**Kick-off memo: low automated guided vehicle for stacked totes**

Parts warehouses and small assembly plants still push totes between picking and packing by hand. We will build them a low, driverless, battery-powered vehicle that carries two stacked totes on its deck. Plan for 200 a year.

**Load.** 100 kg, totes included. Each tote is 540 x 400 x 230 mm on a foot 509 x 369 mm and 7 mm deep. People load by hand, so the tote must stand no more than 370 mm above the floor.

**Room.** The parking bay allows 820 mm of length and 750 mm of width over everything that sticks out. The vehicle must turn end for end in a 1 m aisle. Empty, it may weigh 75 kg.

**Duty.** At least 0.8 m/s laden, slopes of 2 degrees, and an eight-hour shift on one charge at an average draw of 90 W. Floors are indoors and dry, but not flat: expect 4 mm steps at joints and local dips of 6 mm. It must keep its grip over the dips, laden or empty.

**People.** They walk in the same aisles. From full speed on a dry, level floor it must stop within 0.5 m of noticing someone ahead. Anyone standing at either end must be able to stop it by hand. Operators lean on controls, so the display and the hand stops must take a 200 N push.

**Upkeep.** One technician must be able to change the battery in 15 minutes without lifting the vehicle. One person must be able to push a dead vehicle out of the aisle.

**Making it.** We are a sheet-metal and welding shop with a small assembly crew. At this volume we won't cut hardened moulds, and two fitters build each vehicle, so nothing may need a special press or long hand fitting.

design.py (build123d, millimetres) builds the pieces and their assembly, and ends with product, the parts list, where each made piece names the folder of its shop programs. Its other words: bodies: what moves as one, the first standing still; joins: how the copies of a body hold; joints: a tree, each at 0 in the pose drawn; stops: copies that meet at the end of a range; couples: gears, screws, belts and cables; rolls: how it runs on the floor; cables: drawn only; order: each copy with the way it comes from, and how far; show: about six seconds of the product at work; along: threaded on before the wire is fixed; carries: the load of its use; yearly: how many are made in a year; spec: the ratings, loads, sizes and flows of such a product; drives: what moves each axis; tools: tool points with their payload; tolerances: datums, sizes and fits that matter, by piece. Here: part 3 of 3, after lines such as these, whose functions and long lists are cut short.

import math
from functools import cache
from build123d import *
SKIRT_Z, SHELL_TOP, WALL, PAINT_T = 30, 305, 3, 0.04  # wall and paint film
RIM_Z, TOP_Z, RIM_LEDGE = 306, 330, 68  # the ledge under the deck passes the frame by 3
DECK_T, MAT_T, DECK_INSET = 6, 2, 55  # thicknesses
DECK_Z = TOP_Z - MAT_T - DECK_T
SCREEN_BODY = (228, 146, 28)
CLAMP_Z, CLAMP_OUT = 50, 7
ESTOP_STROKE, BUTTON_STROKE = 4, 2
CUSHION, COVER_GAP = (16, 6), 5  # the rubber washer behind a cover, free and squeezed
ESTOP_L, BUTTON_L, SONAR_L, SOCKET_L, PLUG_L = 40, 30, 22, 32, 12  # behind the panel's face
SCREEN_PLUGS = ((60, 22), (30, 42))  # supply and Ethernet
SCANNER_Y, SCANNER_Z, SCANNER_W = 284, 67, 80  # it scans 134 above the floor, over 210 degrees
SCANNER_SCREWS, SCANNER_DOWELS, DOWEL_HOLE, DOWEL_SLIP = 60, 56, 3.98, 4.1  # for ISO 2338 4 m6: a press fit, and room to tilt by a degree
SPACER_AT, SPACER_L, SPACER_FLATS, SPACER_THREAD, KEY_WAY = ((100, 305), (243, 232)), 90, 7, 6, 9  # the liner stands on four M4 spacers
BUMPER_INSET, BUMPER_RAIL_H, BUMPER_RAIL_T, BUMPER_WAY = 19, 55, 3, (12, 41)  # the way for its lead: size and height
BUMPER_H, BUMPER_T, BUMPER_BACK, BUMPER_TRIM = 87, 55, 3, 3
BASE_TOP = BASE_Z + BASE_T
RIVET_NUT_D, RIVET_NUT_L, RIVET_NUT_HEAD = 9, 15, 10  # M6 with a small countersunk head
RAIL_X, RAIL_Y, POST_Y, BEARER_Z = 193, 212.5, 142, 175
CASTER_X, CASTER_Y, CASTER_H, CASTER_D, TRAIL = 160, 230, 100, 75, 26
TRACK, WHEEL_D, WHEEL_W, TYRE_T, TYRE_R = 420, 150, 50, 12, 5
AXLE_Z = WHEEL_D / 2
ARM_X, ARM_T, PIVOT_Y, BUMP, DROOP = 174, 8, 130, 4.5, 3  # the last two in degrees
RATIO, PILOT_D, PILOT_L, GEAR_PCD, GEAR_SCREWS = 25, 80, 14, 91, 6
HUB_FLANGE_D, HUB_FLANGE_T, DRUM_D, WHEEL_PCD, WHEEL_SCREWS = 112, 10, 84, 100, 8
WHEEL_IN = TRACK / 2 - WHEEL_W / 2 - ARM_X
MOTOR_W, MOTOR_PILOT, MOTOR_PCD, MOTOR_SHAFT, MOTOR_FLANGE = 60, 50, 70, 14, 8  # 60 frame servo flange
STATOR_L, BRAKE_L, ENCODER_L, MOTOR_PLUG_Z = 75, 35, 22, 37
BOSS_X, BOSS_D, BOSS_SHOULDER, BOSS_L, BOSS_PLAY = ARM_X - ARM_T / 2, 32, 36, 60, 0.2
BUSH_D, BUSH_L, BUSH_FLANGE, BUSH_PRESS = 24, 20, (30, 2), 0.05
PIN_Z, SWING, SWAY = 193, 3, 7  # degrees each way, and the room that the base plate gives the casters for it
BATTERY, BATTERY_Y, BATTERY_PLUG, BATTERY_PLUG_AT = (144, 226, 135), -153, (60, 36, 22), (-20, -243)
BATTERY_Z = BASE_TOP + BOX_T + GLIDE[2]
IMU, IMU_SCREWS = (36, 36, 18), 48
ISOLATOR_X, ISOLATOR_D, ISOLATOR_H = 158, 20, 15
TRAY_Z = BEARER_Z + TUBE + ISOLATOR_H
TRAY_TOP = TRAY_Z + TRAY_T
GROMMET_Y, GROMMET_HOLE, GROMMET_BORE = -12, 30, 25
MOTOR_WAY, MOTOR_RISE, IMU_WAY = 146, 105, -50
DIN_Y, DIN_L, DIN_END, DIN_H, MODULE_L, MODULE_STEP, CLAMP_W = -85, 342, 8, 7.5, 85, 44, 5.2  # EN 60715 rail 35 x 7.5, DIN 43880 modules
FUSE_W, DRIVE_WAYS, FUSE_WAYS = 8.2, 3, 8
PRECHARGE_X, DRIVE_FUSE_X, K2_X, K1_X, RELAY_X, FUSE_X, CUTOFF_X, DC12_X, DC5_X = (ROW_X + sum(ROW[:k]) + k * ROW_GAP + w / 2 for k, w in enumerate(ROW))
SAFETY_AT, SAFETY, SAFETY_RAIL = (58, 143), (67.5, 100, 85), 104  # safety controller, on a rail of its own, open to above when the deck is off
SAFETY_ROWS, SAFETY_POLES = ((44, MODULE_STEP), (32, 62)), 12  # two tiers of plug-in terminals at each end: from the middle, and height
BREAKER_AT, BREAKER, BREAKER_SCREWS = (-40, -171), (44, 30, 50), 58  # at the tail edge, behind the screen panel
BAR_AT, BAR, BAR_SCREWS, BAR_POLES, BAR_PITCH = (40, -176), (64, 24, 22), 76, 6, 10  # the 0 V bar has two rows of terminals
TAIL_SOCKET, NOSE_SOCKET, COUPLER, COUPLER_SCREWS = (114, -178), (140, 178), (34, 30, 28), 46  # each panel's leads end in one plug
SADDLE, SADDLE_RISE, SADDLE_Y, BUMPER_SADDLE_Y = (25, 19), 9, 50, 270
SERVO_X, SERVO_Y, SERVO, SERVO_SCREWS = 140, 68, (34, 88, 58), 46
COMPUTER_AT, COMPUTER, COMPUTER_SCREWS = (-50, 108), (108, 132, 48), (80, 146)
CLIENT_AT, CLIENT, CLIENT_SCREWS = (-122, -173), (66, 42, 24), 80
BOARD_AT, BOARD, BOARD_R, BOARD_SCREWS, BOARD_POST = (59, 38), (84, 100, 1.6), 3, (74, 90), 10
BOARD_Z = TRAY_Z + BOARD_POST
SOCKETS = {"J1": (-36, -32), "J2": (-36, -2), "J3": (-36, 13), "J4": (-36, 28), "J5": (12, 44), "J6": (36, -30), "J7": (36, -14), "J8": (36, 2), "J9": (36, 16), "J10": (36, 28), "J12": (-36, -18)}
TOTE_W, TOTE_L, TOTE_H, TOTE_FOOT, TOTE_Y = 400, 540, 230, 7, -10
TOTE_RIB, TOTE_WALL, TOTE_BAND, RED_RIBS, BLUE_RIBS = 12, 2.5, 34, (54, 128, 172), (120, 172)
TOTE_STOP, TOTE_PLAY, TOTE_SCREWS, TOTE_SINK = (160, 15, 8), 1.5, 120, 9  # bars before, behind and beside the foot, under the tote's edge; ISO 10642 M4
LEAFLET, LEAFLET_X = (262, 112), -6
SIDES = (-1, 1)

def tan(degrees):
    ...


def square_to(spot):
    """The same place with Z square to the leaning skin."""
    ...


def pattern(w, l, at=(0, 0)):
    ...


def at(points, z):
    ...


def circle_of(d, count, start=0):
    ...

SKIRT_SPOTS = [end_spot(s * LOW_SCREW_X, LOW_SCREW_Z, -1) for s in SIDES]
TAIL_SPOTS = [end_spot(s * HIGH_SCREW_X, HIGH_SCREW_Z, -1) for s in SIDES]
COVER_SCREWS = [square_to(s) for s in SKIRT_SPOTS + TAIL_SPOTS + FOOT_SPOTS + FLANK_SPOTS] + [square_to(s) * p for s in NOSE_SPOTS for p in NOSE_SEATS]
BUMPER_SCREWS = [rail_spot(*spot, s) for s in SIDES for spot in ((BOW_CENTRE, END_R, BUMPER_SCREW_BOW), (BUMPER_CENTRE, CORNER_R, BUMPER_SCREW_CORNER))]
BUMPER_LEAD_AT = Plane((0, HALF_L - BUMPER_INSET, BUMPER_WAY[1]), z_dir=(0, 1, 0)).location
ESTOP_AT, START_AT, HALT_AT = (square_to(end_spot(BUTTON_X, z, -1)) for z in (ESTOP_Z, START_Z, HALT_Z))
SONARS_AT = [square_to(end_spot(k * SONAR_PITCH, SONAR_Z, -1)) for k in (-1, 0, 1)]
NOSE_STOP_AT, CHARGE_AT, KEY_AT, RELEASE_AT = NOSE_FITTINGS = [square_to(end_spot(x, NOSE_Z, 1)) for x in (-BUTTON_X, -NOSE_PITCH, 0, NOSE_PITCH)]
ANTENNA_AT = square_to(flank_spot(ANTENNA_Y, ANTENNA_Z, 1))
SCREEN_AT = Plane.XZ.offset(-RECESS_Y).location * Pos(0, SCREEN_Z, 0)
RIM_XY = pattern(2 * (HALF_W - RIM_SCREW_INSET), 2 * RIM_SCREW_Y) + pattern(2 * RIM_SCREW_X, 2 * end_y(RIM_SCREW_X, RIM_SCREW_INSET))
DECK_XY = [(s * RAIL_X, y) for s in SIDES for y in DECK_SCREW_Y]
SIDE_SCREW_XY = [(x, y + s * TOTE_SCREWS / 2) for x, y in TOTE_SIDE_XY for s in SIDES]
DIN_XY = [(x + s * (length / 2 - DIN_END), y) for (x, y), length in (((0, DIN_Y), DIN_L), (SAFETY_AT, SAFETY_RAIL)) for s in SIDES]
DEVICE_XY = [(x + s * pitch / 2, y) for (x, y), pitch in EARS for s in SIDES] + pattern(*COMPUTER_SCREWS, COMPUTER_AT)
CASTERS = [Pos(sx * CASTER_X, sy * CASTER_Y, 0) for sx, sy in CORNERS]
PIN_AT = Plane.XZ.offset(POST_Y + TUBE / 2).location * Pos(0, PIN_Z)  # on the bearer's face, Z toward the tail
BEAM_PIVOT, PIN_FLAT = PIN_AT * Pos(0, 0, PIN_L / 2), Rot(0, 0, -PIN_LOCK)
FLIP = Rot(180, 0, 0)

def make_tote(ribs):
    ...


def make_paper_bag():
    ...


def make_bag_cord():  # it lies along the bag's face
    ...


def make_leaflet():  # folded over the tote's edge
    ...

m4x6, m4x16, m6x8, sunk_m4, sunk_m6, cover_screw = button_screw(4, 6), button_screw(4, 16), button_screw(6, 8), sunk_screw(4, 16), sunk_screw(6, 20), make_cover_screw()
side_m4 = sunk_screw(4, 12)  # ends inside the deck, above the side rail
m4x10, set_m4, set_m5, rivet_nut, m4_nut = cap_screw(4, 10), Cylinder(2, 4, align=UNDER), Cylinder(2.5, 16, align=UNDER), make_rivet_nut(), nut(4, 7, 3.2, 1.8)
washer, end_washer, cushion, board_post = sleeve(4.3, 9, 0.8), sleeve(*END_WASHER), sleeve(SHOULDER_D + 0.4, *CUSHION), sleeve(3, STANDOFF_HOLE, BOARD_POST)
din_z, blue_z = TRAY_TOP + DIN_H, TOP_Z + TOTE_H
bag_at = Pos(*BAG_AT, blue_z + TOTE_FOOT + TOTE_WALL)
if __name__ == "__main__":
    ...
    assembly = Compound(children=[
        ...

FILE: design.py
        *[p * side_m4 for p in at(SIDE_SCREW_XY, DECK_Z + DECK_T + TOTE_STOP[2])],  # Side stop screw, thread lock
        *[p * m4x16 for p in at(RIM_XY, DECK_Z + DECK_T)],  # Rim screw
        *[p * FLIP * washer for p in at(RIM_XY, DECK_Z - WALL)],  # Rim washer
        *[p * FLIP * m4_nut for p in at(RIM_XY, DECK_Z - WALL - 0.8)],  # Rim nut
        *[p * sunk_m6 for p in at(DECK_XY, DECK_Z + DECK_T)],  # Deck screw, nylon patch
        Pos(0, TOTE_Y, TOP_Z) * make_tote(RED_RIBS),  # Red tote-1
        Pos(0, TOTE_Y, blue_z) * make_tote(BLUE_RIBS),  # Blue tote-1
        bag_at * make_paper_bag(),  # Paper bag-1
        bag_at * make_bag_cord(),  # Bag cord-1
        Pos(LEAFLET_X, TOTE_Y - TOTE_L / 2, blue_z + TOTE_FOOT + TOTE_H) * make_leaflet(),  # Leaflet-1
    ])


# ================================================================ Harness
def lead(d, colour, *corners, on="frame", carried=0):
    """A cable along straight runs with bends of 3.3 d. Its first `carried` points ride on the body `on`."""
    p = [Vector(*c) for c in corners]
    way = [(p[0], (p[1] - p[0]).normalized())]
    for a, b, c in zip(p, p[1:], p[2:]):
        u, v = (b - a).normalized(), (c - b).normalized()
        run = 3.3 * d * tan(u.get_angle(v) / 2)
        way += [(q, t) for q, t in ((b - u * run, u), (b + v * run, v)) if (q - way[-1][0]).dot(u) > 1]
    way.append((p[-1], (p[-1] - p[-2]).normalized()))
    return {"d": d, "finish": colour + " plastic", "through": [[on if k < carried else "frame", [round(x, 1) for x in q], [round(x, 3) for x in t]] for k, (q, t) in enumerate(way)]}


TAIL_FACE, NOSE_FACE = DIN_Y - MODULE_L / 2, DIN_Y + MODULE_L / 2  # the modules' two terminal faces
LOW, HIGH, OVER, HUNG = TRAY_TOP + 20, TRAY_TOP + 42, TRAY_TOP + 90, TRAY_Z - SADDLE_RISE  # levels of the harness
LOOP_NOSE, LOOP_TAIL = -219, -263  # the screen panel's service loops hang between tail beam and screen
PLUG_Z, SERVO_TOP, COUPLER_TOP = BOARD_Z + BOARD[2] + 7, TRAY_TOP + SERVO[2] + 8, TRAY_TOP + COUPLER[2]


def jumper(d, colour, face, x0, x1, z):
    y = face + math.copysign(3.3 * d + 3, face - DIN_Y)
    return lead(d, colour, (x0, face, z), (x0, y, z), (x1, y, z), (x1, face, z))


def bridge(d, colour, a, b, z):
    """A lead that rises from terminal a, crosses at level z and drops onto terminal b."""
    return lead(d, colour, a, (*a[:2], z), (*b[:2], z), b)


def terminal(x, end):
    return x, DIN_Y + end * (MODULE_L / 2 - 9.5), TRAY_TOP + DIN_H + MODULE_STEP


def way(k):
    return FUSE_X + (k - (FUSE_WAYS - 1) / 2) * FUSE_W


def safety(k, end, tier=0):
    y, z = SAFETY_ROWS[tier]
    return SAFETY_AT[0] + (k - (SAFETY_POLES - 1) / 2) * SAFETY[0] / SAFETY_POLES, SAFETY_AT[1] + end * y, TRAY_TOP + DIN_H + z


def bar(k, row):
    return BAR_AT[0] + (k - (BAR_POLES - 1) / 2) * BAR_PITCH, BAR_AT[1] + row * BAR_PITCH / 2, TRAY_TOP + BAR[2]


def socket(name, dy=0):
    return BOARD_AT[0] + SOCKETS[name][0], BOARD_AT[1] + SOCKETS[name][1] + dy, PLUG_Z


def pin(coupler, dx, dy):
    return coupler[0] + dx, coupler[1] + dy, COUPLER_TOP


def rear_of(place, length, run):
    """The first two corners of a lead that leaves a panel fitting's plug."""
    return [tuple((place * Pos(0, 0, -length - z)).position) for z in (0, run)]


def motor_leads(s, arm, name):
    """Power, encoder and brake leads. They rise beside the pivot, where the rocker moves least, and run back through a saddle."""
    z, x, face = AXLE_Z + MOTOR_PLUG_Z, s * MOTOR_WAY, SERVO_Y - SERVO[1] / 2 - 10
    power, brake, encoder = (s * (ARM_X - PILOT_L - k) for k in (30, STATOR_L + BRAKE_L / 2, STATOR_L + BRAKE_L + ENCODER_L / 2))
    back = lambda dx, y, top: [(x + s * dx, MOTOR_RISE, HUNG), (x + s * dx, y, HUNG), (x + s * dx, y, top)]
    ride, board, top = dict(on=arm, carried=1), socket(name), 284 + 3 * s
    return [
        lead(7, "orange", (power, 12, z), (power, MOTOR_RISE, z), *back(5, GROMMET_Y - 3, TRAY_TOP + 44), (x + 5 * s, face, TRAY_TOP + 44), **ride),
        lead(5, "green", (encoder, 12, z), (encoder, 70, z), *back(-2, GROMMET_Y - 2, TRAY_TOP + 24), (x - 2 * s, face, TRAY_TOP + 24), **ride),
        lead(4, "black", (brake, 12, z), (brake, 40, z), *back(-7, GROMMET_Y - 2, top), (*board[:2], top), board, **ride),
    ]


def safety_lead(d, k, z, reach, x, *rest):
    """A lead from the safety controller's nose face at level z, out past the tray's edge and across to x."""
    start, y = safety(k, 1)[0], SAFETY_AT[1] + SAFETY[1] / 2
    return lead(d, "yellow", (start, y, z), (start, y + reach, z), *[(x, y + reach, z)] * (x != start), *rest)


def tail_lead(k, d, colour, *corners):
    """A lead of the screen panel: on from its last corner it hangs in a service loop behind the tail beam, and ends in the tail plug."""
    x, face, z = TAIL_SOCKET[0] + 4.2 * (k - 3), TAIL_SOCKET[1] - COUPLER[1] / 2, TRAY_TOP + 14
    low, high = min(corners[-1][2], 170 - 4 * k), TRAY_Z - 16
    drop = [(*corners[-1][:2], low)] * (corners[-1][2] > low)
    return lead(d, colour, *corners, *drop, (x, LOOP_NOSE, low), (x, LOOP_NOSE, high), (x, LOOP_TAIL, high), (x, LOOP_TAIL, z), (x, face, z))


def sonar_lead(k):
    """Up behind the panel, across under the screen, and in over the tail beam's seat."""
    a, b = rear_of(SONARS_AT[k], SONAR_L + PLUG_L, 24 if k == 1 else 14)
    x, z = TAIL_SOCKET[0], 113 + 4 * k
    return tail_lead(k + 2, 3, "grey", a, b, (*b[:2], z), *[(x, b[1], z)] * (k < 2), (x, LOOP_TAIL, z + 10), (x, LOOP_TAIL + 24, z + 28))


def nose_lead(k, d, colour, length):
    """A lead of the scanner panel, with a service loop, to the nose plug."""
    a, b = rear_of(NOSE_FITTINGS[k], length + PLUG_L, 3.3 * d + 2)
    x, face, z, low = NOSE_SOCKET[0] + 11 - 7 * k, NOSE_SOCKET[1] + COUPLER[1] / 2, TRAY_TOP + 16, BEARER_Z + (2, 9, 15, 20)[k]
    return lead(d, colour, a, b, (*b[:2], low), (x, b[1] + 14, low), (x, face + 22, low), (x, face + 22, z), (x, face, z))


# Rails and what hangs on them; every 24 V part is chosen for 20 to 30 V:
#   battery 25.6 V 30 Ah, 100 A for 10 s, 80 A fuse and management board inside -> keyed plug -> two-pole breaker 40 A, which carries 28 A for good
#      and 72 A for 10 s. From the plug to the first fuse of each branch, and to the return bar, every lead is 10 mm2
#   0 V: breaker -> return bar -> both drivers (6 mm2), both converters, cut-off, IO board, safety controller with its coils, screen and charge socket
#   drive rail 24 V, 2 x 11 A rated, 2 x 33 A for 3 s: breaker -> contactor K1 -> contactor K2 -> a time-lag 20 A fuse and 6 mm2 for each servo driver
#      precharge: K1 -> 2 A fuse -> resistor -> the load side of a 20 A fuse, in 4 mm2; K2 closes 0.5 s after K1, when the drivers' capacitors are full
#      the resistor bears the pack's full voltage for good, as it must when a shorted driver has blown that fuse
#      each driver -> its motor (orange, 3 x 1.5 mm2 and screen) and its encoder (green, shielded pairs)
#   fuse block, ways from the left: control 10 A, release 2 A and charge 16 A on the breaker; IO board, safety controller, screen, 5 V and 12 V on the cut-off
#   charge branch 29.2 V 10 A: socket -> charge relay -> 16 A fuse -> breaker; only the charger's pilot pin closes the relay, so the socket is dead without it
#   control rail 24 V 6 A: breaker -> 10 A fuse -> key switch at "run" -> battery cut-off -> five fuses of 2 to 4 A
#      12 V 2.5 A -> computer; 5 V 3 A -> wireless client; the safety controller's leads bring 24 V to the scanner and to the drivers' logic, which no stop cuts
#   state of charge: the pack's gauge -> CAN -> computer, which drives to the charger at 15%, and parks and shuts down at 7%. At 5% the pack's contact
#      opens the cut-off: the 38 Wh left keep for weeks, and free the brakes (16 W) for two hours; the charger frees them too
#   brake rail 24 V 0.6 A: IO board J2 -> the safety controller's relay output, two contacts in series that it reads back -> J2 -> J3 left and J4 right brake
#      the board's transistors can apply the brakes, but only the safety controller lets them off
#   brake release: breaker -> 2 A fuse -> the third contact of both stop buttons -> key switch at "push" -> release button -> J12. At "push" the control rail
#      and the drives are dead; the brakes are off only while the button is held, and either stop button applies them
#      flat pack: 24 V hand battery with a 2 A fuse -> its own pin in the charge socket -> nose plug -> tail plug, where it joins the lead from the 2 A fuse
#      ahead of both stop buttons. A diode sealed in each of the two leads bars the hand battery from the pack, and keeps the socket's pin dead
#   emergency stop, two channels: either stop button or the bumper -> safety controller -> both drivers' quick stop, 1.5 m/s2 and monitored. At standstill,
#      after 0.7 s at the latest, or at once if the ramp is missed: brake output off, safe torque off, and K1 and K2 off, read back by their mirror contacts
#      Only the start button resets it. Its state goes to J10, the halt button to J9
#   protective stop: scanner -> safety controller -> the same quick stop, then brake output off and safe torque off; 2 s after the field has cleared it
#      drives on by itself. The charger's pilot loop acts in the same way. In every stop, a wheel that turns by 5 mm makes an emergency stop
#      at full speed the field reaches 1 m ahead of the bumper, so that it also stops in time with sliding wheels, laden and downhill
#   safe speed: both encoders -> drivers -> safety controller, which picks the scanner's field by speed and way, and makes an emergency stop above
#      0.1 m/s in reverse or at the corners in a turn on the spot, when the buzzer sounds, and above 0.2 m/s with the short docking field
#   CAN: battery -> computer -> left driver -> right driver -> IO board J5, terminated at both ends; sonars on J6 to J8
#   Ethernet: computer -> scanner, touch screen and wireless client; USB: inertial sensor; coaxial lead: antenna
# The cores that run together are drawn as one lead, and the ties round the bundles are left off
pc_x, pc_z = COMPUTER_AT[0], TRAY_TOP + 23
pc_tail, pc_nose = (COMPUTER_AT[1] + s * (COMPUTER[1] / 2 + 8) for s in SIDES)
client_x, client_y, client_top = *CLIENT_AT, TRAY_TOP + CLIENT[2] + 6
scanner_y, scanner_z, servo_nose = SCANNER_Y - SCANNER_W / 2 - 4, SCANNER_Z + 30, SERVO_Y + SERVO[1] / 2 + 10
plug_x, plug_y, plug_z = BATTERY_PLUG_AT[0] - BATTERY_PLUG[0] / 2, BATTERY_PLUG_AT[1], BATTERY_Z + BATTERY[2] + BATTERY_PLUG[2] / 2
data_x, data_z = BATTERY_PLUG_AT[0] + 20, plug_z + BATTERY_PLUG[2] / 2
plus, minus, pole_z = BREAKER_AT[0] - 10, BREAKER_AT[0] + 10, TRAY_TOP + 36
breaker_y, breaker_top, hung = BREAKER_AT[1], TRAY_TOP + BREAKER[2], BEARER_Z - SADDLE_RISE
left_fuse, right_fuse, precharge_fuse = (DRIVE_FUSE_X + k * FUSE_W for k in (-1, 0, 1))
screen_supply, screen_net = (rear_of(SCREEN_AT * Pos(x, y), SCREEN_BODY[2] + PLUG_L, 17) for x, y in SCREEN_PLUGS)
cables = [
    # battery, with a loop that lets its plug come off, and drive rail
    *[lead(7, colour, (plug_x, y, plug_z), (far, y, plug_z), (far, y, pole_z), (x, y, pole_z), (x, breaker_y - BREAKER[1] / 2, pole_z)) for colour, x, y, far in (("red", plus, plug_y + 9, -115), ("black", minus, plug_y - 9, -125))],
    lead(7, "red", (plus, breaker_y + BREAKER[1] / 2, pole_z), (plus, TAIL_FACE, pole_z)),
    jumper(7, "red", NOSE_FACE, K1_X + 10, K2_X + 12, pole_z),
    jumper(7, "red", TAIL_FACE, K2_X + 12, (left_fuse + right_fuse) / 2, pole_z),
    jumper(7, "red", NOSE_FACE, K1_X + 10, precharge_fuse, LOW),
    jumper(4, "red", TAIL_FACE, precharge_fuse, PRECHARGE_X, LOW),
    jumper(4, "red", NOSE_FACE, PRECHARGE_X - 6, right_fuse, LOW),
    bridge(5, "red", terminal(left_fuse, 1), (-SERVO_X - 4, SERVO_Y - 16, SERVO_TOP), OVER - 5),
    bridge(5, "red", terminal(right_fuse, 1), (SERVO_X - 4, SERVO_Y - 16, SERVO_TOP), OVER + 10),
    # 0 V
    bridge(7, "black", (minus, breaker_y - 6, breaker_top), bar(1, -1), OVER - 2),
    bridge(5, "black", bar(0, 1), (-SERVO_X + 4, SERVO_Y - 16, SERVO_TOP), OVER + 2),
    bridge(5, "black", bar(3, 1), (SERVO_X + 4, SERVO_Y - 16, SERVO_TOP), OVER + 11),
    bridge(3, "black", bar(1, 1), socket("J1", -2), OVER - 17),
    bridge(3, "black", bar(2, 1), safety(8, -1), OVER - 13),
    bridge(4, "black", bar(4, 1), pin(NOSE_SOCKET, 5, -11), OVER + 2),
    bridge(3, "black", bar(5, 1), terminal(CUTOFF_X + 4, -1), OVER - 27),
    bridge(3, "black", bar(3, -1), terminal(DC12_X, -1), OVER - 24),
    bridge(3, "black", bar(4, -1), terminal(DC5_X, -1), OVER - 21),
    bridge(3, "black", bar(5, -1), pin(TAIL_SOCKET, -11, -4), OVER - 50),
    # control rail and charge branch
    bridge(7, "red", (plus, breaker_y + 6, breaker_top), terminal(way(0), -1), OVER - 6),
    bridge(4, "white", terminal(way(0), 1), pin(NOSE_SOCKET, -11, -10), OVER - 1),
    bridge(4, "white", pin(NOSE_SOCKET, 11, -10), terminal(CUTOFF_X, 1), OVER),
    jumper(4, "red", TAIL_FACE, CUTOFF_X, way(4), LOW),
    bridge(3, "red", terminal(way(3), 1), socket("J1", 2), OVER - 13),
    bridge(3, "red", terminal(way(4), 1), safety(7, -1), OVER - 26),
    bridge(3, "red", terminal(way(5), 1), pin(TAIL_SOCKET, -11, 4), OVER - 11),
    jumper(4, "red", NOSE_FACE, way(6), DC5_X - 4, LOW - 8),
    jumper(4, "red", NOSE_FACE, way(7), DC12_X - 8, LOW),
    jumper(4, "red", NOSE_FACE, RELAY_X, way(2), LOW),
    bridge(5, "red", terminal(RELAY_X, 1), pin(NOSE_SOCKET, -11, 8), OVER + 5),
    lead(4, "yellow", (DC12_X + 8, NOSE_FACE, HIGH + 4), (DC12_X + 8, -24, HIGH + 4), (pc_x + 24, -24, HIGH + 4), (pc_x + 24, 0, HIGH + 4), (pc_x + 24, 22, pc_z), (pc_x + 24, pc_tail, pc_z)),
    bridge(3, "yellow", terminal(DC5_X, 1), (client_x, client_y, client_top), OVER + 7),
    lead(3, "grey", (data_x + 5, plug_y, data_z), (data_x + 5, plug_y, 293), (CUTOFF_X - 4, plug_y, 293), (*terminal(CUTOFF_X - 4, -1)[:2], 293), terminal(CUTOFF_X - 4, -1)),
    # brakes
    bridge(3, "blue", socket("J2", -4), safety(4, -1), OVER - 27),
    bridge(3, "blue", safety(2, -1), socket("J2", 4), OVER - 27),
    bridge(3, "blue", terminal(way(1), 1), pin(TAIL_SOCKET, -11, 11), OVER - 17),
    bridge(3, "blue", pin(TAIL_SOCKET, 0, 11), pin(NOSE_SOCKET, 11, 0), OVER + 4),
    bridge(3, "blue", pin(NOSE_SOCKET, -11, -1), socket("J12"), OVER + 8),
    *motor_leads(-1, "left rocker", "J3"),
    *motor_leads(1, "right rocker", "J4"),
    # safety controller
    bridge(4, "yellow", safety(0, -1), terminal(K2_X + 20, 1), OVER - 19),
    bridge(4, "yellow", safety(1, -1), terminal(K1_X - 7, 1), OVER - 22),
    bridge(4, "yellow", safety(10, -1), pin(TAIL_SOCKET, 0, -11), OVER - 13),
    bridge(3, "yellow", safety(11, -1), socket("J10"), OVER - 26),
    bridge(4, "yellow", safety(11, 1), pin(NOSE_SOCKET, 11, 9), OVER),
    *[safety_lead(5, k, HIGH + 2, 20, s * SERVO_X, (s * SERVO_X, servo_nose, HIGH + 2)) for k, s in ((0, -1), (10, 1))],
    safety_lead(6, 4, HIGH + 2, 30, safety(4, 1)[0], (safety(4, 1)[0], scanner_y, scanner_z), (22, scanner_y, scanner_z)),
    safety_lead(4, 2, HIGH + 2, 20, safety(2, 1)[0], (0, 213, BUMPER_WAY[1]), tuple((BUMPER_LEAD_AT * Pos(0, 0, BUMPER_BACK)).position)),
    # CAN, Ethernet, USB and antenna
    lead(4, "purple", (data_x - 5, plug_y, data_z), (data_x - 5, plug_y, 292), (pc_x - 21, plug_y, 292), (pc_x - 21, pc_tail - 16, 292), (pc_x - 21, pc_tail - 16, pc_z), (pc_x - 21, pc_tail, pc_z)),
    lead(4, "purple", (pc_x - 27, pc_tail, pc_z), (pc_x - 27, pc_tail - 15, pc_z), (pc_x - 27, pc_tail - 15, OVER - 7), (-SERVO_X, SERVO_Y + 12, OVER - 7), (-SERVO_X, SERVO_Y + 12, SERVO_TOP)),
    bridge(4, "purple", (-SERVO_X, SERVO_Y + 30, SERVO_TOP), (SERVO_X, SERVO_Y + 12, SERVO_TOP), OVER - 5),
    bridge(4, "purple", (SERVO_X, SERVO_Y + 30, SERVO_TOP), socket("J5"), OVER - 9),
    lead(5, "blue", *screen_net, (*screen_net[1][:2], 185), (80, LOOP_NOSE, 185), (80, LOOP_NOSE, 275), (80, -170, 275), (70, -140, OVER - 3), (pc_x, pc_tail - 18, OVER - 3), (pc_x, pc_tail - 18, pc_z), (pc_x, pc_tail, pc_z)),
    lead(5, "blue", (pc_x, pc_nose, pc_z), (pc_x, 222, pc_z), (pc_x, scanner_y, scanner_z), (-22, scanner_y, scanner_z)),
    lead(5, "blue", (pc_x + 24, pc_nose, pc_z), (pc_x + 24, 200, pc_z), (pc_x + 24, 200, 292), (client_x - 20, client_y, 292), (client_x - 20, client_y, client_top)),
    lead(3, "grey", (0, 0, BASE_TOP + IMU[2] + 8), (0, 0, 130), (IMU_WAY, 100, hung), (IMU_WAY, 180, hung), (pc_x - 24, 226, 190), (pc_x - 24, 226, pc_z), (pc_x - 24, pc_nose, pc_z)),
    lead(3, "black", *rear_of(ANTENNA_AT, 12, 14), (215, 90, 275), (190, 0, 275), (165, -135, 275), (135, -205, 281), (-60, -205, 281), (client_x + 20, client_y, 281), (client_x + 20, client_y, client_top)),
    # the screen panel's fittings, and on from the tail socket to the board
    tail_lead(0, 4, "red", *screen_supply, (TAIL_SOCKET[0] - 27, *screen_supply[1][1:])),
    tail_lead(1, 4, "yellow", *rear_of(ESTOP_AT, ESTOP_L + PLUG_L, 16)),
    *[sonar_lead(k) for k in range(3)],
    tail_lead(5, 3, "green", *rear_of(START_AT, BUTTON_L + PLUG_L, 16)),
    tail_lead(6, 3, "grey", *rear_of(HALT_AT, BUTTON_L + PLUG_L, 12)),
    *[bridge(3, "grey", pin(TAIL_SOCKET, 11, 11 - 7 * k), socket(name), OVER - 17 + 3 * k) for k, name in enumerate(("J6", "J7", "J8", "J9"))],
    # the scanner panel's fittings
    *[nose_lead(k, *sizes) for k, sizes in enumerate(((4, "yellow", ESTOP_L), (6, "red", SOCKET_L), (4, "white", SOCKET_L), (4, "blue", SOCKET_L)))],
]


# ================================================================ Product
def n(name, *numbers):
    return [f"{name}-{k}" for k in numbers]


def each(name, count, group=0):
    """The copies of a piece that belong to one of several like groups."""
    return n(name, *range(group * count + 1, (group + 1) * count + 1))


def made(name, material, finish, **more):
    return {name: {"folder": name.lower().replace(" ", "_"), "material": material, "finish": finish, **more}}


def bought(name, what, finish=None, grams=None, **more):
    return {name: {"bought": what, **({"finish": finish} if finish else {}), **({"grams": grams} if grams else {}), **more}}


def thread(male, d, pitch, z0, z1, places=((0, 0),)):
    return [{"male": male, "d": d, "pitch": pitch, "from": [x, y, z0], "to": [x, y, z1]} for x, y in places]


def put(copies, way=None, travel=None, **more):
    copies = [copies] if isinstance(copies, str) else copies
    return {"put": copies, **({"from": [round(v, 4) for v in way], "travel": travel} if way else {}), **more}


def outward(place, sign=1):
    return tuple(Plane(place).z_dir * sign)


STEEL, FRAME, ZINC = "mild steel S235", "black paint", "zinc steel"
GEARBOX = "planetary hub gearbox 25:1, two stages, 45 N m, sealed output bearings for 2500 N"
MOTOR = "brushless servo motor 24 V 200 W 0.64 N m 3000 rpm, 60 flange, with 2500-line encoder and spring-applied brake 1.3 N m"
CASTER = "twin-wheel swivel caster 75 mm, polyurethane, ball bearings, 100 kg"
SCANNER, SCREEN = "safety laser scanner 24 V 6 W, 5 m switched fields, two OSSD outputs", "touch screen 24 V 8 W, 210 x 124 view, Ethernet"
ESTOP, SONAR = "emergency stop switch 22 mm, three NC contacts, latching, twist to release", "ultrasonic sensor 22 mm 5 V, trigger and echo lines"
START, HALT = "push button switch 16 mm, green, NO, spring return", "push button switch 16 mm, red, NC, spring return"
RELEASE = "push button switch 22 mm 24 V 3 A, guard collar, two NO contacts, spring return"
UP, DOWN, TAIL, NOSE = (0, 0, 1), (0, 0, -1), (0, -1, 0), (0, 1, 0)
HANDS = list(enumerate(zip(("left", "right"), SIDES)))
BUMPER, CHARGER = "safety bumper 24 V, four-wire switch mat in foam on an aluminium back, made to shape", "charging socket 22 mm, 29.2 V 10 A, keyed, with pilot pins, a 3 A pin for a hand battery, and cap"
MODULES = ["Contactor-1", "Contactor-2", "Drive fuse block-1", "Precharge resistor-1", "Charge relay-1", "Fuse block-1", "Battery cut-off-1", "Converter 12 V-1", "Converter 5 V-1"]
BUTTONS = [
    ("emergency stop", "Emergency stop-1", "Emergency stop button-1", ESTOP_AT, ESTOP_STROKE), ("start button", "Start switch-1", "Start button-1", START_AT, BUTTON_STROKE),
    ("halt button", "Halt switch-1", "Halt button-1", HALT_AT, BUTTON_STROKE), ("nose emergency stop", "Emergency stop-2", "Emergency stop button-2", NOSE_STOP_AT, ESTOP_STROKE),
    ("brake release button", "Brake release switch-1", "Brake release button-1", RELEASE_AT, BUTTON_STROKE),
]
WELDED = ["Base plate", "Caster pocket", "Pivot cheek", "Long post", "Short post", "Front post", "Bearer", "Cross rail", "Side rail", "Stop plate", "Bumper rail", "Post lug",
          "Skirt bracket", "Tail bracket", "Foot bracket", "Flank bracket", "Nose bracket", "Screen stay", "Beam lug", "Beam hanger"]

pieces = {
    **{name: piece for part in WELDED for name, piece in made(part, STEEL, FRAME).items()},
    **made("Rocker arm", STEEL, ZINC), **made("Pivot boss", STEEL, ZINC), **made("Caster seat", STEEL, ZINC),
    **made("Pivot bush", "phosphor bronze", "bronze"), **made("Pivot shaft", "alloy steel 42CrMo4", "blackened steel"),
    **made("Tail beam", "structural steel S355", ZINC), **made("Beam boss", STEEL, ZINC), **made("Beam seat", STEEL, ZINC), **made("Beam pin", "steel C45", "blackened steel"),
    **made("Wheel ring", "aluminium 6061-T6", "black anodised aluminium"), **made("Tyre", "rubber", "#e0641e rubber"),
    **made("Battery box", "steel DC01", "grey paint"), **made("Battery retainer", STEEL, "grey paint"),
    **made("Scanner bracket", "aluminium 6061-T6", "aluminium"), **made("Electronics tray", "aluminium 5052-H32", "aluminium"), **made("IO board", "FR4", "green plastic"),
    **made("Left cover", "ABS", "#f2f1ea paint"), **made("Right cover", "ABS", "#f2f1ea paint"),
    **made("Screen panel", "ABS", "#f2f1ea paint"), **made("Scanner panel", "ABS", "#f2f1ea paint"), **made("Rim", "ABS", "#f2a014 paint"),
    **made("Screen gasket", "foam", "black rubber"), **made("Deck", "aluminium 5052-H32", "aluminium"), **made("Deck mat", "rubber NBR", "#a4a4ac rubber"),
    **made("Tote stop", "aluminium 6061-T6", "aluminium"), **made("Wheel guard", "aluminium 5052-H32", "aluminium"),
    **made("Gap liner", "aluminium 5052-H32", "black paint"), **made("Gap roof", "aluminium 5052-H32", "black paint"),
    **bought("Liner spacer, thread lock", "hexagon spacer M4 x 90, male and female, steel", ZINC, 29, threads=thread(True, 4, 0.7, 0, -SPACER_THREAD) + thread(False, 4, 0.7, SPACER_L, SPACER_L - SPACER_THREAD)),
    **bought("Levelling shim", "laminated shim ring 5.3 x 10 x 1.5, stainless, peels in layers of 0.05", "stainless steel", 0.45),
    **bought("Bumper", BUMPER, "black rubber", 450, material="foam"), **bought("Bumper back", BUMPER, "aluminium", 450, material="aluminium 5052-H32"),
    **bought("Caster plate", CASTER, ZINC, 280), **bought("Caster fork", CASTER, ZINC, 220), **bought("Caster wheel", CASTER, "grey plastic", 280),
    **bought("Gearbox housing", GEARBOX, "dark grey paint", 950, threads=thread(False, 5, 0.8, 0, 10, circle_of(GEAR_PCD, GEAR_SCREWS)) + thread(False, 5, 0.8, -PILOT_L, 11 - PILOT_L, circle_of(MOTOR_PCD, 4, 45))),
    **bought("Gearbox input", GEARBOX, "steel", 130, threads=[{"male": False, "d": 4, "pitch": 0.7, "from": [0, 14, 5], "to": [0, 9.3, 5]}]),
    **bought("Gearbox hub", GEARBOX, "dark grey paint", 850, threads=thread(False, 6, 1, WHEEL_IN + HUB_FLANGE_T, WHEEL_IN, circle_of(WHEEL_PCD, WHEEL_SCREWS))),
    **bought("Motor stator", MOTOR, "black paint", 720), **bought("Motor rotor", MOTOR, "steel", 300),
    **bought("Motor brake", MOTOR, "dark grey paint", 380), **bought("Motor encoder", MOTOR, "black plastic", 80),
    **bought("Shaft washer", "large washer ISO 7093 M10", ZINC, 12),
    **bought("Rocker buffer", "rubber buffer 20 x 30, M6 stud", "black rubber", 18, material="rubber NR", threads=thread(True, 6, 1, 0, 8)),
    **bought("Beam buffer", "rubber buffer 20 x 8, M6 stud", "black rubber", 9, material="rubber NR", threads=thread(True, 6, 1, 0, 8)),
    **bought("Rubber mount", "vibration mount 20 x 15, M6 stud and M6 thread, steel ends", "black rubber", 18, threads=thread(True, 6, 1, 0, -RIVET_NUT_L) + thread(False, 6, 1, ISOLATOR_H, ISOLATOR_H - 7.5)),
    **bought("Rivet nut", "blind rivet nut M6 x 15, steel, small countersunk head", ZINC, 4, threads=thread(False, 6, 1, 0, -RIVET_NUT_L)),
    **bought("Cable saddle", "nylon wire saddle 25 x 19, self-adhesive", "white plastic", 2, material="PA6"),
    **bought("End clamp", "end clamp for a 35 mm rail", "grey plastic", 6, material="PA6"),
    **bought("Battery foam", "self-adhesive EPDM foam tape 20 x 5, 40 long", "black rubber", 1, material="foam"),
    **bought("Battery glide", "self-adhesive nylon glide strip 15 x 3, 200 long", "white plastic", 10, material="PA6"),
    **bought("Battery guide", "self-adhesive soft polyurethane foam tape 15 x 5 with a slip film, 200 long", "black rubber", 2, material="foam"),
    **bought("Battery pad", "self-adhesive soft polyurethane foam tape 40 x 10 with a slip film, 45 long", "black rubber", 3, material="foam"),
    **bought("Cover washer", "self-adhesive rubber washer 6.4 x 16 x 6, 50 Shore A", "black rubber", 1, material="rubber EPDM"),
    **bought("Panel pad", "self-adhesive rubber pad 30 x 16 x 4", "black rubber", 2, material="rubber EPDM"),
    **bought("Grommet", "cable grommet 25 in 30", "black rubber", 3, material="rubber EPDM"),
    **bought("Inertial sensor", "inertial sensor, 6 axes, USB 5 V", "orange paint", 50),
    **bought("Battery", "LiFePO4 battery pack 25.6 V 30 Ah, 60 A and 100 A for 10 s, with BMS protection, thermistor, 80 A fuse, charge gauge on CAN and low-charge contact", "#2a4f9e plastic", 6600),
    **bought("Laser scanner", SCANNER, "yellow paint", 620, threads=thread(False, 5, 0.8, 0, 11, pattern(SCANNER_SCREWS, SCANNER_SCREWS))),
    **bought("Scanner window", SCANNER, "black plastic", 180),
    **bought("DIN rail", "mounting rail 35 x 7.5 EN 60715", ZINC, 110), **bought("Short DIN rail", "mounting rail 35 x 7.5 EN 60715, 104 long", ZINC, 35),
    **bought("Breaker", "circuit breaker, two poles, 40 A, curve C, 60 V DC, surface mounting", "white plastic", 220),
    **bought("Contactor", "contactor 100 A 30 V DC, coil 24 V with suppressor, mirror contact, rail clip", "grey plastic", 420),
    **bought("Precharge resistor", "resistor module 47 ohm 25 W, rail clip", "grey plastic", 60),
    **bought("Charge relay", "relay 16 A 30 V DC, coil 24 V with suppressor, rail clip", "grey plastic", 70),
    **bought("Fuse block", "fuse terminal block, eight ways, 1 to 16 A, bridged in threes and fives, 10 mm2 feed, rail clip", "dark grey plastic", 170),
    **bought("Drive fuse block", "fuse terminal block, three ways, time-lag fuses 20 A, 20 A and 2 A, 10 mm2 feed, rail clip", "dark grey plastic", 70),
    **bought("Return bar", "covered 0 V bus bar 100 A, twelve terminals to 10 mm2, on a foot", "#2a4f9e plastic", 90),
    **bought("Battery cut-off", "low-voltage disconnect 24 V 15 A with remote input, opens under 22 V, under 1 mA when open, rail clip", "grey plastic", 70),
    **bought("Safety controller", "safety controller 24 V with speed, ramp and standstill monitor for two encoders, delayed outputs, two-channel force-guided relay output 2 A, rail clip", "yellow plastic", 520),
    **bought("Panel socket", "keyed and latched connector, 24 signal and four 16 A poles, socket on a foot and plug", "dark grey plastic", 45),
    **bought("Converter 12 V", "DC-DC converter 24 V to 12 V 2.5 A, rail clip", "dark grey plastic", 120),
    **bought("Converter 5 V", "DC-DC converter 24 V to 5 V 3 A, rail clip", "dark grey plastic", 70),
    **bought("Servo driver", "servo driver 24 V 12 A, 36 A peak, CANopen, with logic supply, safe torque off and encoder output", "black paint", 300),
    **bought("Computer", "fanless computer 12 V 20 W, three Ethernet ports, CAN, USB", "aluminium", 950),
    **bought("Wireless client", "wireless LAN client 5 V 3 W with RP-SMA socket", "light grey plastic", 110),
    **bought("Antenna", "hinged antenna 2.4 GHz on an RP-SMA bulkhead", "#4a5452 plastic", 25, threads=thread(True, 6.35, 0.7, 0, -12)),
    **bought("Antenna nut", "bulkhead nut 1/4-36", "brass", 1, threads=thread(False, 6.35, 0.7, 0, 2.5)),
    **bought("Touch screen", SCREEN, "#101814 plastic", 850), **bought("Screen glass", SCREEN, "#c4d8e6 plastic", 130),
    **bought("Screen clamp", "panel mounting clip, tapped M4", ZINC, 6, threads=thread(False, 4, 0.7, -10, -14, [(CLAMP_OUT, 0)])),
    **bought("Emergency stop", ESTOP, "black plastic", 35, threads=thread(True, 22, 1, 0, -14)), **bought("Emergency stop button", ESTOP, "#a81420 plastic", 10),
    **bought("Start switch", START, "#14683c plastic", 12, threads=thread(True, 16, 1, 0, -14)), **bought("Start button", START, "#1c9c58 plastic", 1),
    **bought("Halt switch", HALT, "#7c2a22 plastic", 12, threads=thread(True, 16, 1, 0, -14)), **bought("Halt button", HALT, "#b03028 plastic", 1),
    **bought("Ultrasonic sensor", SONAR, "#303030 plastic", 14, threads=thread(True, 22, 1, 0, -14)), **bought("Ultrasonic face", SONAR, "white paint", 2),
    **bought("Charge socket", CHARGER, "black plastic", 30, threads=thread(True, 22, 1, 0, -14)), **bought("Charge cap", CHARGER, "black rubber", 3),
    **bought("Brake release switch", RELEASE, "black plastic", 35, threads=thread(True, 22, 1, 0, -14)), **bought("Brake release button", RELEASE, "blue plastic", 1),
    **bought("Key switch", "key switch 22 mm 24 V 10 A, three positions, key comes out in the middle one only", "chrome", 45, threads=thread(True, 22, 1, 0, -14)),
    **bought("Panel nut", "panel ring nut M22x1", "black plastic", 2, threads=thread(False, 22, 1, 0, 5)),
    **bought("Button nut", "panel ring nut M16x1", "black plastic", 1, threads=thread(False, 16, 1, 0, 4)),
    **bought("Red tote", "stacking tote 540 x 400 x 230", "#e0380e plastic", 1900, material="PP", prop=True),
    **bought("Blue tote", "stacking tote 540 x 400 x 230, with a label field", "#5070ec plastic", 1900, material="PP", prop=True),
    **bought("Paper bag", "paper bag", "#f0eae8 paint", 70, material="card", prop=True), **bought("Bag cord", "paper bag", "#5a64a0 paint", 3, material="card", prop=True),
    **bought("Leaflet", "folded leaflet", "white paint", 12, material="card", prop=True),
    **bought("Cover screw, nylon patch", "low-head shoulder screw 6 x 8 with M4 x 6, hexagon socket", "blackened steel", 4, threads=thread(True, 4, 0.7, -WALL - COVER_GAP, -WALL - COVER_GAP - 6)),
    **bought("Rim screw", "ISO7380 M4x16", "blackened steel"),
    **{name: {"bought": size} for size, names in {
        "ISO4762 M3x6": ["Board screw, nylon patch"], "ISO4762 M4x8": ["Sensor screw, thread lock", "Device screw, thread lock", "Bumper screw, thread lock"], "ISO4762 M4x10": ["Retainer screw, nylon patch"],
        "ISO4762 M4x20": ["Clamp screw, nylon patch"], "ISO4762 M5x16": ["Gearbox screw, thread lock", "Motor screw, thread lock", "Scanner screw, thread lock", "Mount screw, thread lock"],
        "ISO4762 M6x35": ["Wheel screw, thread lock"], "ISO4762 M8x12": ["Caster screw, thread lock"], "ISO4762 M10x20": ["Shaft screw, thread lock"],
        "ISO4026 M4x4": ["Input set screw, thread lock"], "ISO4026 M5x16": ["Shaft set screw, thread lock"], "ISO7380 M4x6": ["Box screw, thread lock", "Guard screw, thread lock", "Liner screw, nylon patch"], "ISO7380 M6x8": ["Tray screw, thread lock"],
        "ISO10642 M4x16": ["Tote stop screw, thread lock"], "ISO10642 M4x12": ["Side stop screw, thread lock"], "ISO10642 M6x20": ["Deck screw, nylon patch"], "ISO2338 4x12": ["Scanner dowel"], "ISO7089 M4": ["Rim washer"], "ISO10511 M4": ["Rim nut"],
        "CLINCH M4": ["Box nut", "Tray nut", "Liner nut"], "STANDOFF M3x10": ["Board standoff"], "FOOT 10x3": ["Stay foot"],
    }.items() for name in names},
}


def pairs(firsts, seconds, how):
    return [[a, b, how] for a, b in zip(firsts, seconds)]


def caster(k):
    return [put([f"Caster {part}-{k + 1}" for part in ("plate", "fork", "wheel")], DOWN, 110), put(each("Caster screw, thread lock", 4, k), DOWN, 100)]


SCREW_BRACKETS = each("Skirt bracket", 2) + each("Tail bracket", 2) + each("Foot bracket", 4) + each("Flank bracket", 4) + n("Nose bracket", 1, 1, 2, 2)
TRAY_SCREWS = len(DIN_XY + DEVICE_XY)
bodies, joints, stops, couples, drives = {"frame": ["Base plate-1"]}, [], [], [], []

joins = [
    *[[c, "Base plate-1", "weld"] for c in each("Caster pocket", 2) + each("Pivot cheek", 2) + each("Long post", 2) + each("Foot bracket", 4) + ["Bumper rail-1"]],
    *[[c, "Bearer-1", "weld"] for c in each("Long post", 2) + each("Stop plate", 2) + ["Beam lug-1"]],
    *[[c, "Bearer-2", "weld"] for c in each("Pivot cheek", 2) + each("Front post", 2) + each("Nose bracket", 2)],
    *[[c, "Cross rail-1", "weld"] for c in each("Short post", 2) + each("Side rail", 2) + each("Screen stay", 2) + ["Beam hanger-1"]],
    *[[c, "Cross rail-2", "weld"] for c in each("Side rail", 2) + each("Nose bracket", 2)],
    *pairs(each("Long post", 2) + each("Front post", 2) + each("Flank bracket", 4), each("Side rail", 2) * 4, "weld"),
    *pairs(each("Short post", 2) + each("Skirt bracket", 2) + each("Tail bracket", 2), each("Caster pocket", 2) * 3, "weld"),
    *pairs(each("Short post", 2) + each("Tail bracket", 2), each("Post lug", 2) * 2, "weld"),
    *[[c, "Tail beam-1", "weld"] for c in each("Beam seat", 2) + ["Beam boss-1"]],
    *[[c, "Beam boss-1", "press"] for c in each("Pivot bush", 2, 2)],
    *pairs(each("Cover washer", 16) + each("Panel pad", 2) + each("Stay foot", 2), SCREW_BRACKETS + each("Tail bracket", 2) + each("Screen stay", 2), "glue"),
    *pairs(each("Battery glide", 2) + each("Battery guide", 2) + each("Battery pad", 2) + each("Battery foam", 2), ["Battery box-1"] * 4 + ["Bearer-1"] * 2 + ["Battery retainer-1"] * 2, "glue"),
    *pairs(each("Cable saddle", 4), ["Base plate-1", "Bearer-2"] + ["Electronics tray-1"] * 2, "glue"),
    ["Deck mat-1", "Deck-1", "glue"], ["Bumper-1", "Bumper back-1", "glue"],
    *pairs(each("Rivet nut", 10), n("Bearer", 1, 1, 2, 2) + n("Side rail", 1, 1, 1, 2, 2, 2), "crimp"),
    *[[c, "Battery box-1", "press"] for c in each("Box nut", 2)],
    *[[c, "Gap liner-1", "press"] for c in each("Liner nut", 4)],
    *[[c, "Electronics tray-1", "press"] for c in each("Tray nut", TRAY_SCREWS) + each("Board standoff", 4)],
    *[[c, "Electronics tray-1", "snap"] for c in each("Grommet", 2)],
    *pairs(each("Scanner dowel", 4), each("Pivot cheek", 2) + ["Scanner bracket-1"] * 2, "press"),
    *[[c, "DIN rail-1", "clamp"] for c in MODULES + n("End clamp", 1, 2)],
    *[[c, "Short DIN rail-1", "clamp"] for c in ["Safety controller-1"] + n("End clamp", 3, 4)],
    *[[c, "Touch screen-1", "clamp"] for c in each("Screen clamp", 4)],
    ["Screen gasket-1", "Touch screen-1", "glue"], ["Charge cap-1", "Charge socket-1", "press"],
    ["Red tote-1", "Deck mat-1", "rests"], ["Blue tote-1", "Red tote-1", "rests"], ["Paper bag-1", "Blue tote-1", "rests"], ["Leaflet-1", "Blue tote-1", "rests"],
]
order = [
    put("Base plate-1"),
    put(each("Long post", 2) + each("Pivot cheek", 2) + each("Caster pocket", 2) + ["Bumper rail-1"], UP, 20),
    put(each("Foot bracket", 4), UP, 20),
    put(each("Bearer", 2), UP, 130),
    put(each("Stop plate", 2), NOSE, 60),
    put("Beam lug-1", TAIL, 30),
    *[put(f"Front post-{k + 1}", (s, 0, 0), 30) for k, (hand, s) in HANDS],
    put(each("Short post", 2), UP, 220),
    put(each("Post lug", 2), TAIL, 30),
    put(each("Tail bracket", 2), TAIL, 100),
    *[put(f"Skirt bracket-{k}", tuple(Plane(spot).x_dir), 100) for k, spot in enumerate(SKIRT_SPOTS, 1)],
    put("Cross rail-1", UP, 40),
    put(each("Side rail", 2), UP, 40),
    put("Cross rail-2", UP, 40),
    put(each("Nose bracket", 2), NOSE, 200),
    *[put(n("Flank bracket", k + 1, k + 3), (s, 0, 0), 100) for k, (hand, s) in HANDS],
    put(each("Screen stay", 2) + ["Beam hanger-1"], TAIL, 150),
    put(each("Rivet nut", 10), UP, 20),
    put(n("Scanner dowel", 1, 2) + ["Cable saddle-1"], UP, 20),
    put("Cable saddle-2", DOWN, 20),
    put(each("Battery pad", 2), path=[[0, -3, -3], [0, -30, -30]]),
    *[put(f"Rocker buffer-{k + 1}", path=[[0, 0, -10], [s * 110, 0, 0]]) for k, (hand, s) in HANDS],
    put(n("Rocker buffer", 3, 4), UP, 20),
    put("Inertial sensor-1", UP, 300),
    put(each("Sensor screw, thread lock", 2), UP, 30),
    put("Pivot shaft-1", (1, 0, 0), 480),
    put(each("Shaft set screw, thread lock", 2), TAIL, 30),
    put(each("Beam buffer", 2), DOWN, 20),
    {"group": "tail beam", "steps": [put("Tail beam-1"), put("Beam boss-1", NOSE, 20), put(each("Beam seat", 2), DOWN, 20), put("Pivot bush-5", TAIL, 25), put("Pivot bush-6", NOSE, 25)]},
    put("@tail beam", path=[[0, 0, -50], [0, -170, 0]]),
    put("Beam pin-1", TAIL, 80),  # greased
    put("Shaft set screw, thread lock-3", tuple(Plane(PIN_AT * PIN_FLAT).x_dir), 20),
    *caster(0),
    *caster(1),
]
bodies["tail beam"] = ["Tail beam-1", "Beam boss-1"] + each("Beam seat", 2) + each("Pivot bush", 2, 2) + each("Caster plate", 2) + each("Caster screw, thread lock", 8)
joints.append({"name": "tail beam", "type": "hinge", "on": "frame", "moves": "tail beam", "at": list(BEAM_PIVOT.position), "axis": list(TAIL), "range": [-SWING, SWING]})
stops += [{"joint": "tail beam", "at": s * SWING, "between": [f"Beam seat-{k}", f"Beam buffer-{k}"]} for k, s in enumerate(SIDES, 1)]
for k, (hand, s) in HANDS:
    one = lambda *names: [f"{name}-{k + 1}" for name in names]
    out, inward, rocker = (s, 0, 0), (-s, 0, 0), f"{hand} rocker"
    bodies[rocker] = (one("Rocker arm", "Pivot boss", "Caster seat", "Gearbox housing", "Motor stator", "Motor brake", "Motor encoder") + each("Pivot bush", 2, k) + [f"Caster plate-{k + 3}"]
                      + each("Caster screw, thread lock", 4, k + 2) + each("Gearbox screw, thread lock", GEAR_SCREWS, k) + each("Motor screw, thread lock", 4, k))
    bodies[f"{hand} wheel"] = one("Gearbox hub", "Wheel ring", "Tyre") + each("Wheel screw, thread lock", WHEEL_SCREWS, k)
    bodies[f"{hand} rotor"] = one("Motor rotor", "Gearbox input", "Input set screw, thread lock")
    joints += [
        {"name": rocker, "type": "hinge", "on": "frame", "moves": rocker, "at": [s * BOSS_X, PIVOT_Y, AXLE_Z], "axis": [-1, 0, 0], "range": [-DROOP, BUMP]},
        {"name": f"{hand} wheel", "type": "hinge", "on": rocker, "moves": f"{hand} wheel", "at": [s * TRACK / 2, 0, AXLE_Z], "axis": [-1, 0, 0]},
        {"name": f"{hand} rotor", "type": "hinge", "on": rocker, "moves": f"{hand} rotor", "at": [s * (ARM_X - PILOT_L), 0, AXLE_Z], "axis": [-1, 0, 0]},
    ]
    stops += [{"joint": rocker, "at": angle, "between": [f"Rocker arm-{k + 1}", f"Rocker buffer-{k + first}"]} for angle, first in ((BUMP, 1), (-DROOP, 3))]
    couples.append({"follows": f"{hand} rotor", "drive": f"{hand} wheel", "ratio": -RATIO, "between": one("Gearbox input", "Gearbox hub"), "unit": True})
    drives.append({"joint": f"{hand} wheel", "by": one("Motor stator", "Motor rotor"), "rated": 14, "peak": 40, "speed": 720, "brake": True})
    joins += [one("Pivot boss", "Rocker arm") + ["weld"], one("Caster seat", "Rocker arm") + ["weld"], one("Tyre", "Wheel ring") + ["overmould"]]
    joins += [[c, f"Pivot boss-{k + 1}", "press"] for c in each("Pivot bush", 2, k)]
    order += [
        {"group": f"{hand} wheel", "steps": [put(one("Wheel ring")), put(one("Tyre"), in_place="poured")]},
        {"group": f"{hand} drive", "steps": [
            put(one("Rocker arm")),
            put(one("Pivot boss"), inward, 40),
            put(one("Caster seat"), DOWN, 20),
            put(f"Pivot bush-{2 * k + 1}", out, 25),
            put(f"Pivot bush-{2 * k + 2}", inward, 25),
            put(one("Gearbox housing", "Gearbox input", "Gearbox hub"), out, 30),
            put(each("Gearbox screw, thread lock", GEAR_SCREWS, k), inward, 30),
            put(one("Motor stator", "Motor rotor", "Motor brake", "Motor encoder"), inward, 50),
            put(each("Motor screw, thread lock", 4, k), inward, 150),
            put(one("Input set screw, thread lock"), UP, 60),
        ]},
        put(f"@{hand} drive", out, 260),
        put(one("Shaft washer"), out, 20),
        put(one("Shaft screw, thread lock"), out, 30),
        *caster(k + 2),
        put(f"@{hand} wheel", out, 100),
        put(each("Wheel screw, thread lock", WHEEL_SCREWS, k), out, 50),
        put(one("Wheel guard"), out, 100),
        put(n("Guard screw, thread lock", k + 1, k + 3), UP, 20),
    ]
for k, c in enumerate(CASTERS, 1):
    x, y = c.position.X, c.position.Y
    bodies[f"caster fork {k}"], bodies[f"caster wheel {k}"] = [f"Caster fork-{k}"], [f"Caster wheel-{k}"]
    joints += [
        {"name": f"caster swivel {k}", "type": "hinge", "on": "tail beam" if y < 0 else "left rocker" if x < 0 else "right rocker", "moves": f"caster fork {k}", "at": [x, y, CASTER_H - 12], "axis": [0, 0, 1]},
        {"name": f"caster wheel {k}", "type": "hinge", "on": f"caster fork {k}", "moves": f"caster wheel {k}", "at": [x, y - TRAIL, CASTER_D / 2], "axis": [-1, 0, 0]},
    ]
for name, switch, button, place, stroke in BUTTONS:
    bodies[name] = [button]
    joints.append({"name": name, "type": "slide", "on": "frame", "moves": name, "at": list(place.position), "axis": list(outward(place, -1)), "range": [0, stroke], "holds_by": [switch, button]})  # held out by the switch's own spring


def fitting(copies, ring_nut, place):
    return [put(copies, outward(place), 65), put(ring_nut, outward(place, -1), 55)]


order += [
    {"group": "battery box", "steps": [
        put("Battery box-1"),
        put(each("Box nut", 2), NOSE, 10),
        put(each("Battery glide", 2), UP, 110),
        *[put(f"Battery guide-{k + 1}", path=[[-10 * s, 0, 0], [0, 0, 50]]) for k, s in enumerate(SIDES)],
    ]},
    put("@battery box", TAIL, 310),
    put(each("Box screw, thread lock", 4), UP, 20),
    {"group": "scanner", "steps": [put("Scanner bracket-1"), put(n("Scanner dowel", 3, 4), UP, 20), put(["Laser scanner-1", "Scanner window-1"], UP, 20), put(each("Scanner screw, thread lock", 4), DOWN, 25)]},
    put(each("Levelling shim", 4), UP, 20),
    put("@scanner", UP, 280),
    put(each("Mount screw, thread lock", 4), UP, 25),
    put(["Bumper back-1", "Bumper-1"], NOSE, 130),
    *[put(f"Bumper screw, thread lock-{k}", outward(p), 70) for k, p in enumerate(BUMPER_SCREWS, 1)],
    put(each("Liner spacer, thread lock", 4), UP, 20),
    {"group": "liner", "steps": [put("Gap liner-1"), put(each("Liner nut", 4), DOWN, 10), put("Gap roof-1", UP, 20), put(each("Liner screw, nylon patch", 4), UP, 20)]},
    put("@liner", NOSE, 200),
    put(each("Liner screw, nylon patch", 4, 1), UP, 70),
    put(each("Rubber mount", 4), UP, 20),
    {"group": "safety rail", "steps": [put("Short DIN rail-1"), put(["Safety controller-1"], (1, 0, 0), 100), put("End clamp-3", (-1, 0, 0), 40), put("End clamp-4", (1, 0, 0), 40)]},
    {"group": "rail", "steps": [put("DIN rail-1"), *[put(c, (-1, 0, 0), 200) for c in MODULES[:4] + ["End clamp-1"]], *[put(c, (1, 0, 0), 200) for c in MODULES[4:] + ["End clamp-2"]]]},
    {"group": "tray", "steps": [
        put("Electronics tray-1"),
        put(each("Tray nut", TRAY_SCREWS) + each("Board standoff", 4) + n("Cable saddle", 3, 4), DOWN, 20),
        put(each("Grommet", 2), UP, 20),
        put(["@rail", "@safety rail", "Breaker-1", "Return bar-1", *each("Panel socket", 2), *each("Servo driver", 2), "Computer-1", "Wireless client-1", "IO board-1"], UP, 100),
        put(each("Device screw, thread lock", TRAY_SCREWS) + each("Board screw, nylon patch", 4), UP, 70),
    ]},
    put("@tray", UP, 130),
    put(each("Tray screw, thread lock", 4), UP, 20),
    put("Battery-1", TAIL, 350),
    {"group": "retainer", "steps": [put("Battery retainer-1"), put(each("Battery foam", 2), NOSE, 20)]},
    put("@retainer", TAIL, 80),
    put(each("Retainer screw, nylon patch", 2), TAIL, 20),
    *[put(f"Cover washer-{k}", outward(p), 20) for k, p in enumerate(COVER_SCREWS, 1)],
    *[put(f"Panel pad-{k}", outward(square_to(spot)), 20) for k, spot in enumerate(TAIL_SPOTS, 1)],
    put(each("Stay foot", 2), TAIL, 50),
    {"group": "right cover", "steps": [put("Right cover-1"), put("Antenna-1", outward(ANTENNA_AT), 20), put("Antenna nut-1", outward(ANTENNA_AT, -1), 20)]},
    put("@right cover", (1, 0, 0), 110),
    put("Left cover-1", (-1, 0, 0), 110),
    {"group": "screen", "steps": [put(["Touch screen-1", "Screen glass-1"]), put("Screen gasket-1", NOSE, 40)]},
    {"group": "screen panel", "steps": [
        put("Screen panel-1"),
        put("@screen", TAIL, 90),
        put(n("Screen clamp", 1, 3), path=[[-6, 0, 0], [0, 40, 0]]),
        put(n("Screen clamp", 2, 4), path=[[6, 0, 0], [0, 40, 0]]),
        put(each("Clamp screw, nylon patch", 4), NOSE, 30),
        *[step for (name, switch, button, place, stroke), ring_nut in zip(BUTTONS, ("Panel nut-1", "Button nut-1", "Button nut-2")) for step in fitting([switch, button], ring_nut, place)],
        *[step for k, place in enumerate(SONARS_AT, 1) for step in fitting([f"Ultrasonic sensor-{k}", f"Ultrasonic face-{k}"], f"Panel nut-{k + 1}", place)],
    ]},
    put("@screen panel", TAIL, 120),
    {"group": "scanner panel", "steps": [
        put("Scanner panel-1"),
        *fitting(["Emergency stop-2", "Emergency stop button-2"], "Panel nut-5", NOSE_STOP_AT),
        *fitting(["Charge socket-1", "Charge cap-1"], "Panel nut-6", CHARGE_AT),
        *fitting("Key switch-1", "Panel nut-7", KEY_AT),
        *fitting(["Brake release switch-1", "Brake release button-1"], "Panel nut-8", RELEASE_AT),
    ]},
    put("@scanner panel", NOSE, 120),
    *[put(f"Cover screw, nylon patch-{k}", outward(p), 20) for k, p in enumerate(COVER_SCREWS, 1)],
    {"group": "deck", "steps": [
        put("Rim-1"),
        put("Deck-1", UP, 20),
        put("Deck mat-1", UP, 20),
        put(each("Rim screw", 8) + each("Tote stop", 6), UP, 25),
        put(each("Tote stop screw, thread lock", 4) + each("Side stop screw, thread lock", 8), UP, 25),
        put(each("Rim washer", 8), DOWN, 25),
        put(each("Rim nut", 8), DOWN, 25),
    ]},
    put("@deck", UP, 40),
    put(each("Deck screw, nylon patch", 6), UP, 25),
    put("Red tote-1", UP, 20),
    put("Blue tote-1", UP, 20),
    put(["Paper bag-1", "Bag cord-1"], UP, 240),
    put("Leaflet-1", UP, 100),
]
swivels = lambda angle: {f"caster swivel {k}": angle for k in range(1, 5)}

product = {
    "name": "Tote-carrying AGV, wheeled mobile robot",
    "yearly": 200,
    "pieces": pieces,
    "bodies": bodies,
    "joins": joins,
    "joints": joints,
    "stops": stops,
    "couples": couples,
    "drives": drives,
    "tools": [{"on": "Deck mat-1", "at": [0, 0, TOP_Z], "payload_kg": 100}],
    "rolls": {"along": [0, 1, 0], "wheels": [["left wheel", "Tyre-1"], ["right wheel", "Tyre-2"], *[[f"caster wheel {k}", f"Caster wheel-{k}"] for k in range(1, 5)]]},
    "carries": [{"on": ["Deck mat-1"], "newtons": 1000}],
    "cables": cables,
    "order": order,
    "show": [
        {"move": {"start button": BUTTON_STROKE}, "seconds": 0.3},
        {"move": {"start button": 0}, "seconds": 0.2},
        {"move": {"roll": 700}, "seconds": 2},
        {"move": {"halt button": BUTTON_STROKE}, "seconds": 0.3},
        {"move": {"halt button": 0}, "seconds": 0.2},
        {"move": {"roll": 620, **swivels(180)}, "seconds": 1.5},
        {"move": {"roll": 460}, "seconds": 3},
        {"move": {"emergency stop": ESTOP_STROKE}, "seconds": 0.3},
    ],
    "tolerances": {
        "Pivot bush": {"general": "ISO 2768-mK", "features": [{"at": [(BUSH_D + BUSH_PRESS) / 2, 0, -BUSH_L / 2], "size": "h6"}]},
        "Pivot boss": {"general": "ISO 2768-mK", "features": [{"at": [BUSH_D / 2, 0, 0], "size": "H7"}]},
    },
    "spec": {
        "grams": 60000, "volts": 25.6, "watts": 90, "run_hours": 8,
        "loads": [
            *[{"on": f"Emergency stop-{k}", "newtons": 200, "way": list(outward(p, -1)), "at": list(p.position)} for k, p in enumerate((ESTOP_AT, NOSE_STOP_AT), 1)],
            {"on": "Touch screen-1", "newtons": 200, "way": list(NOSE), "at": list(SCREEN_AT.position)},
        ],
    },
}
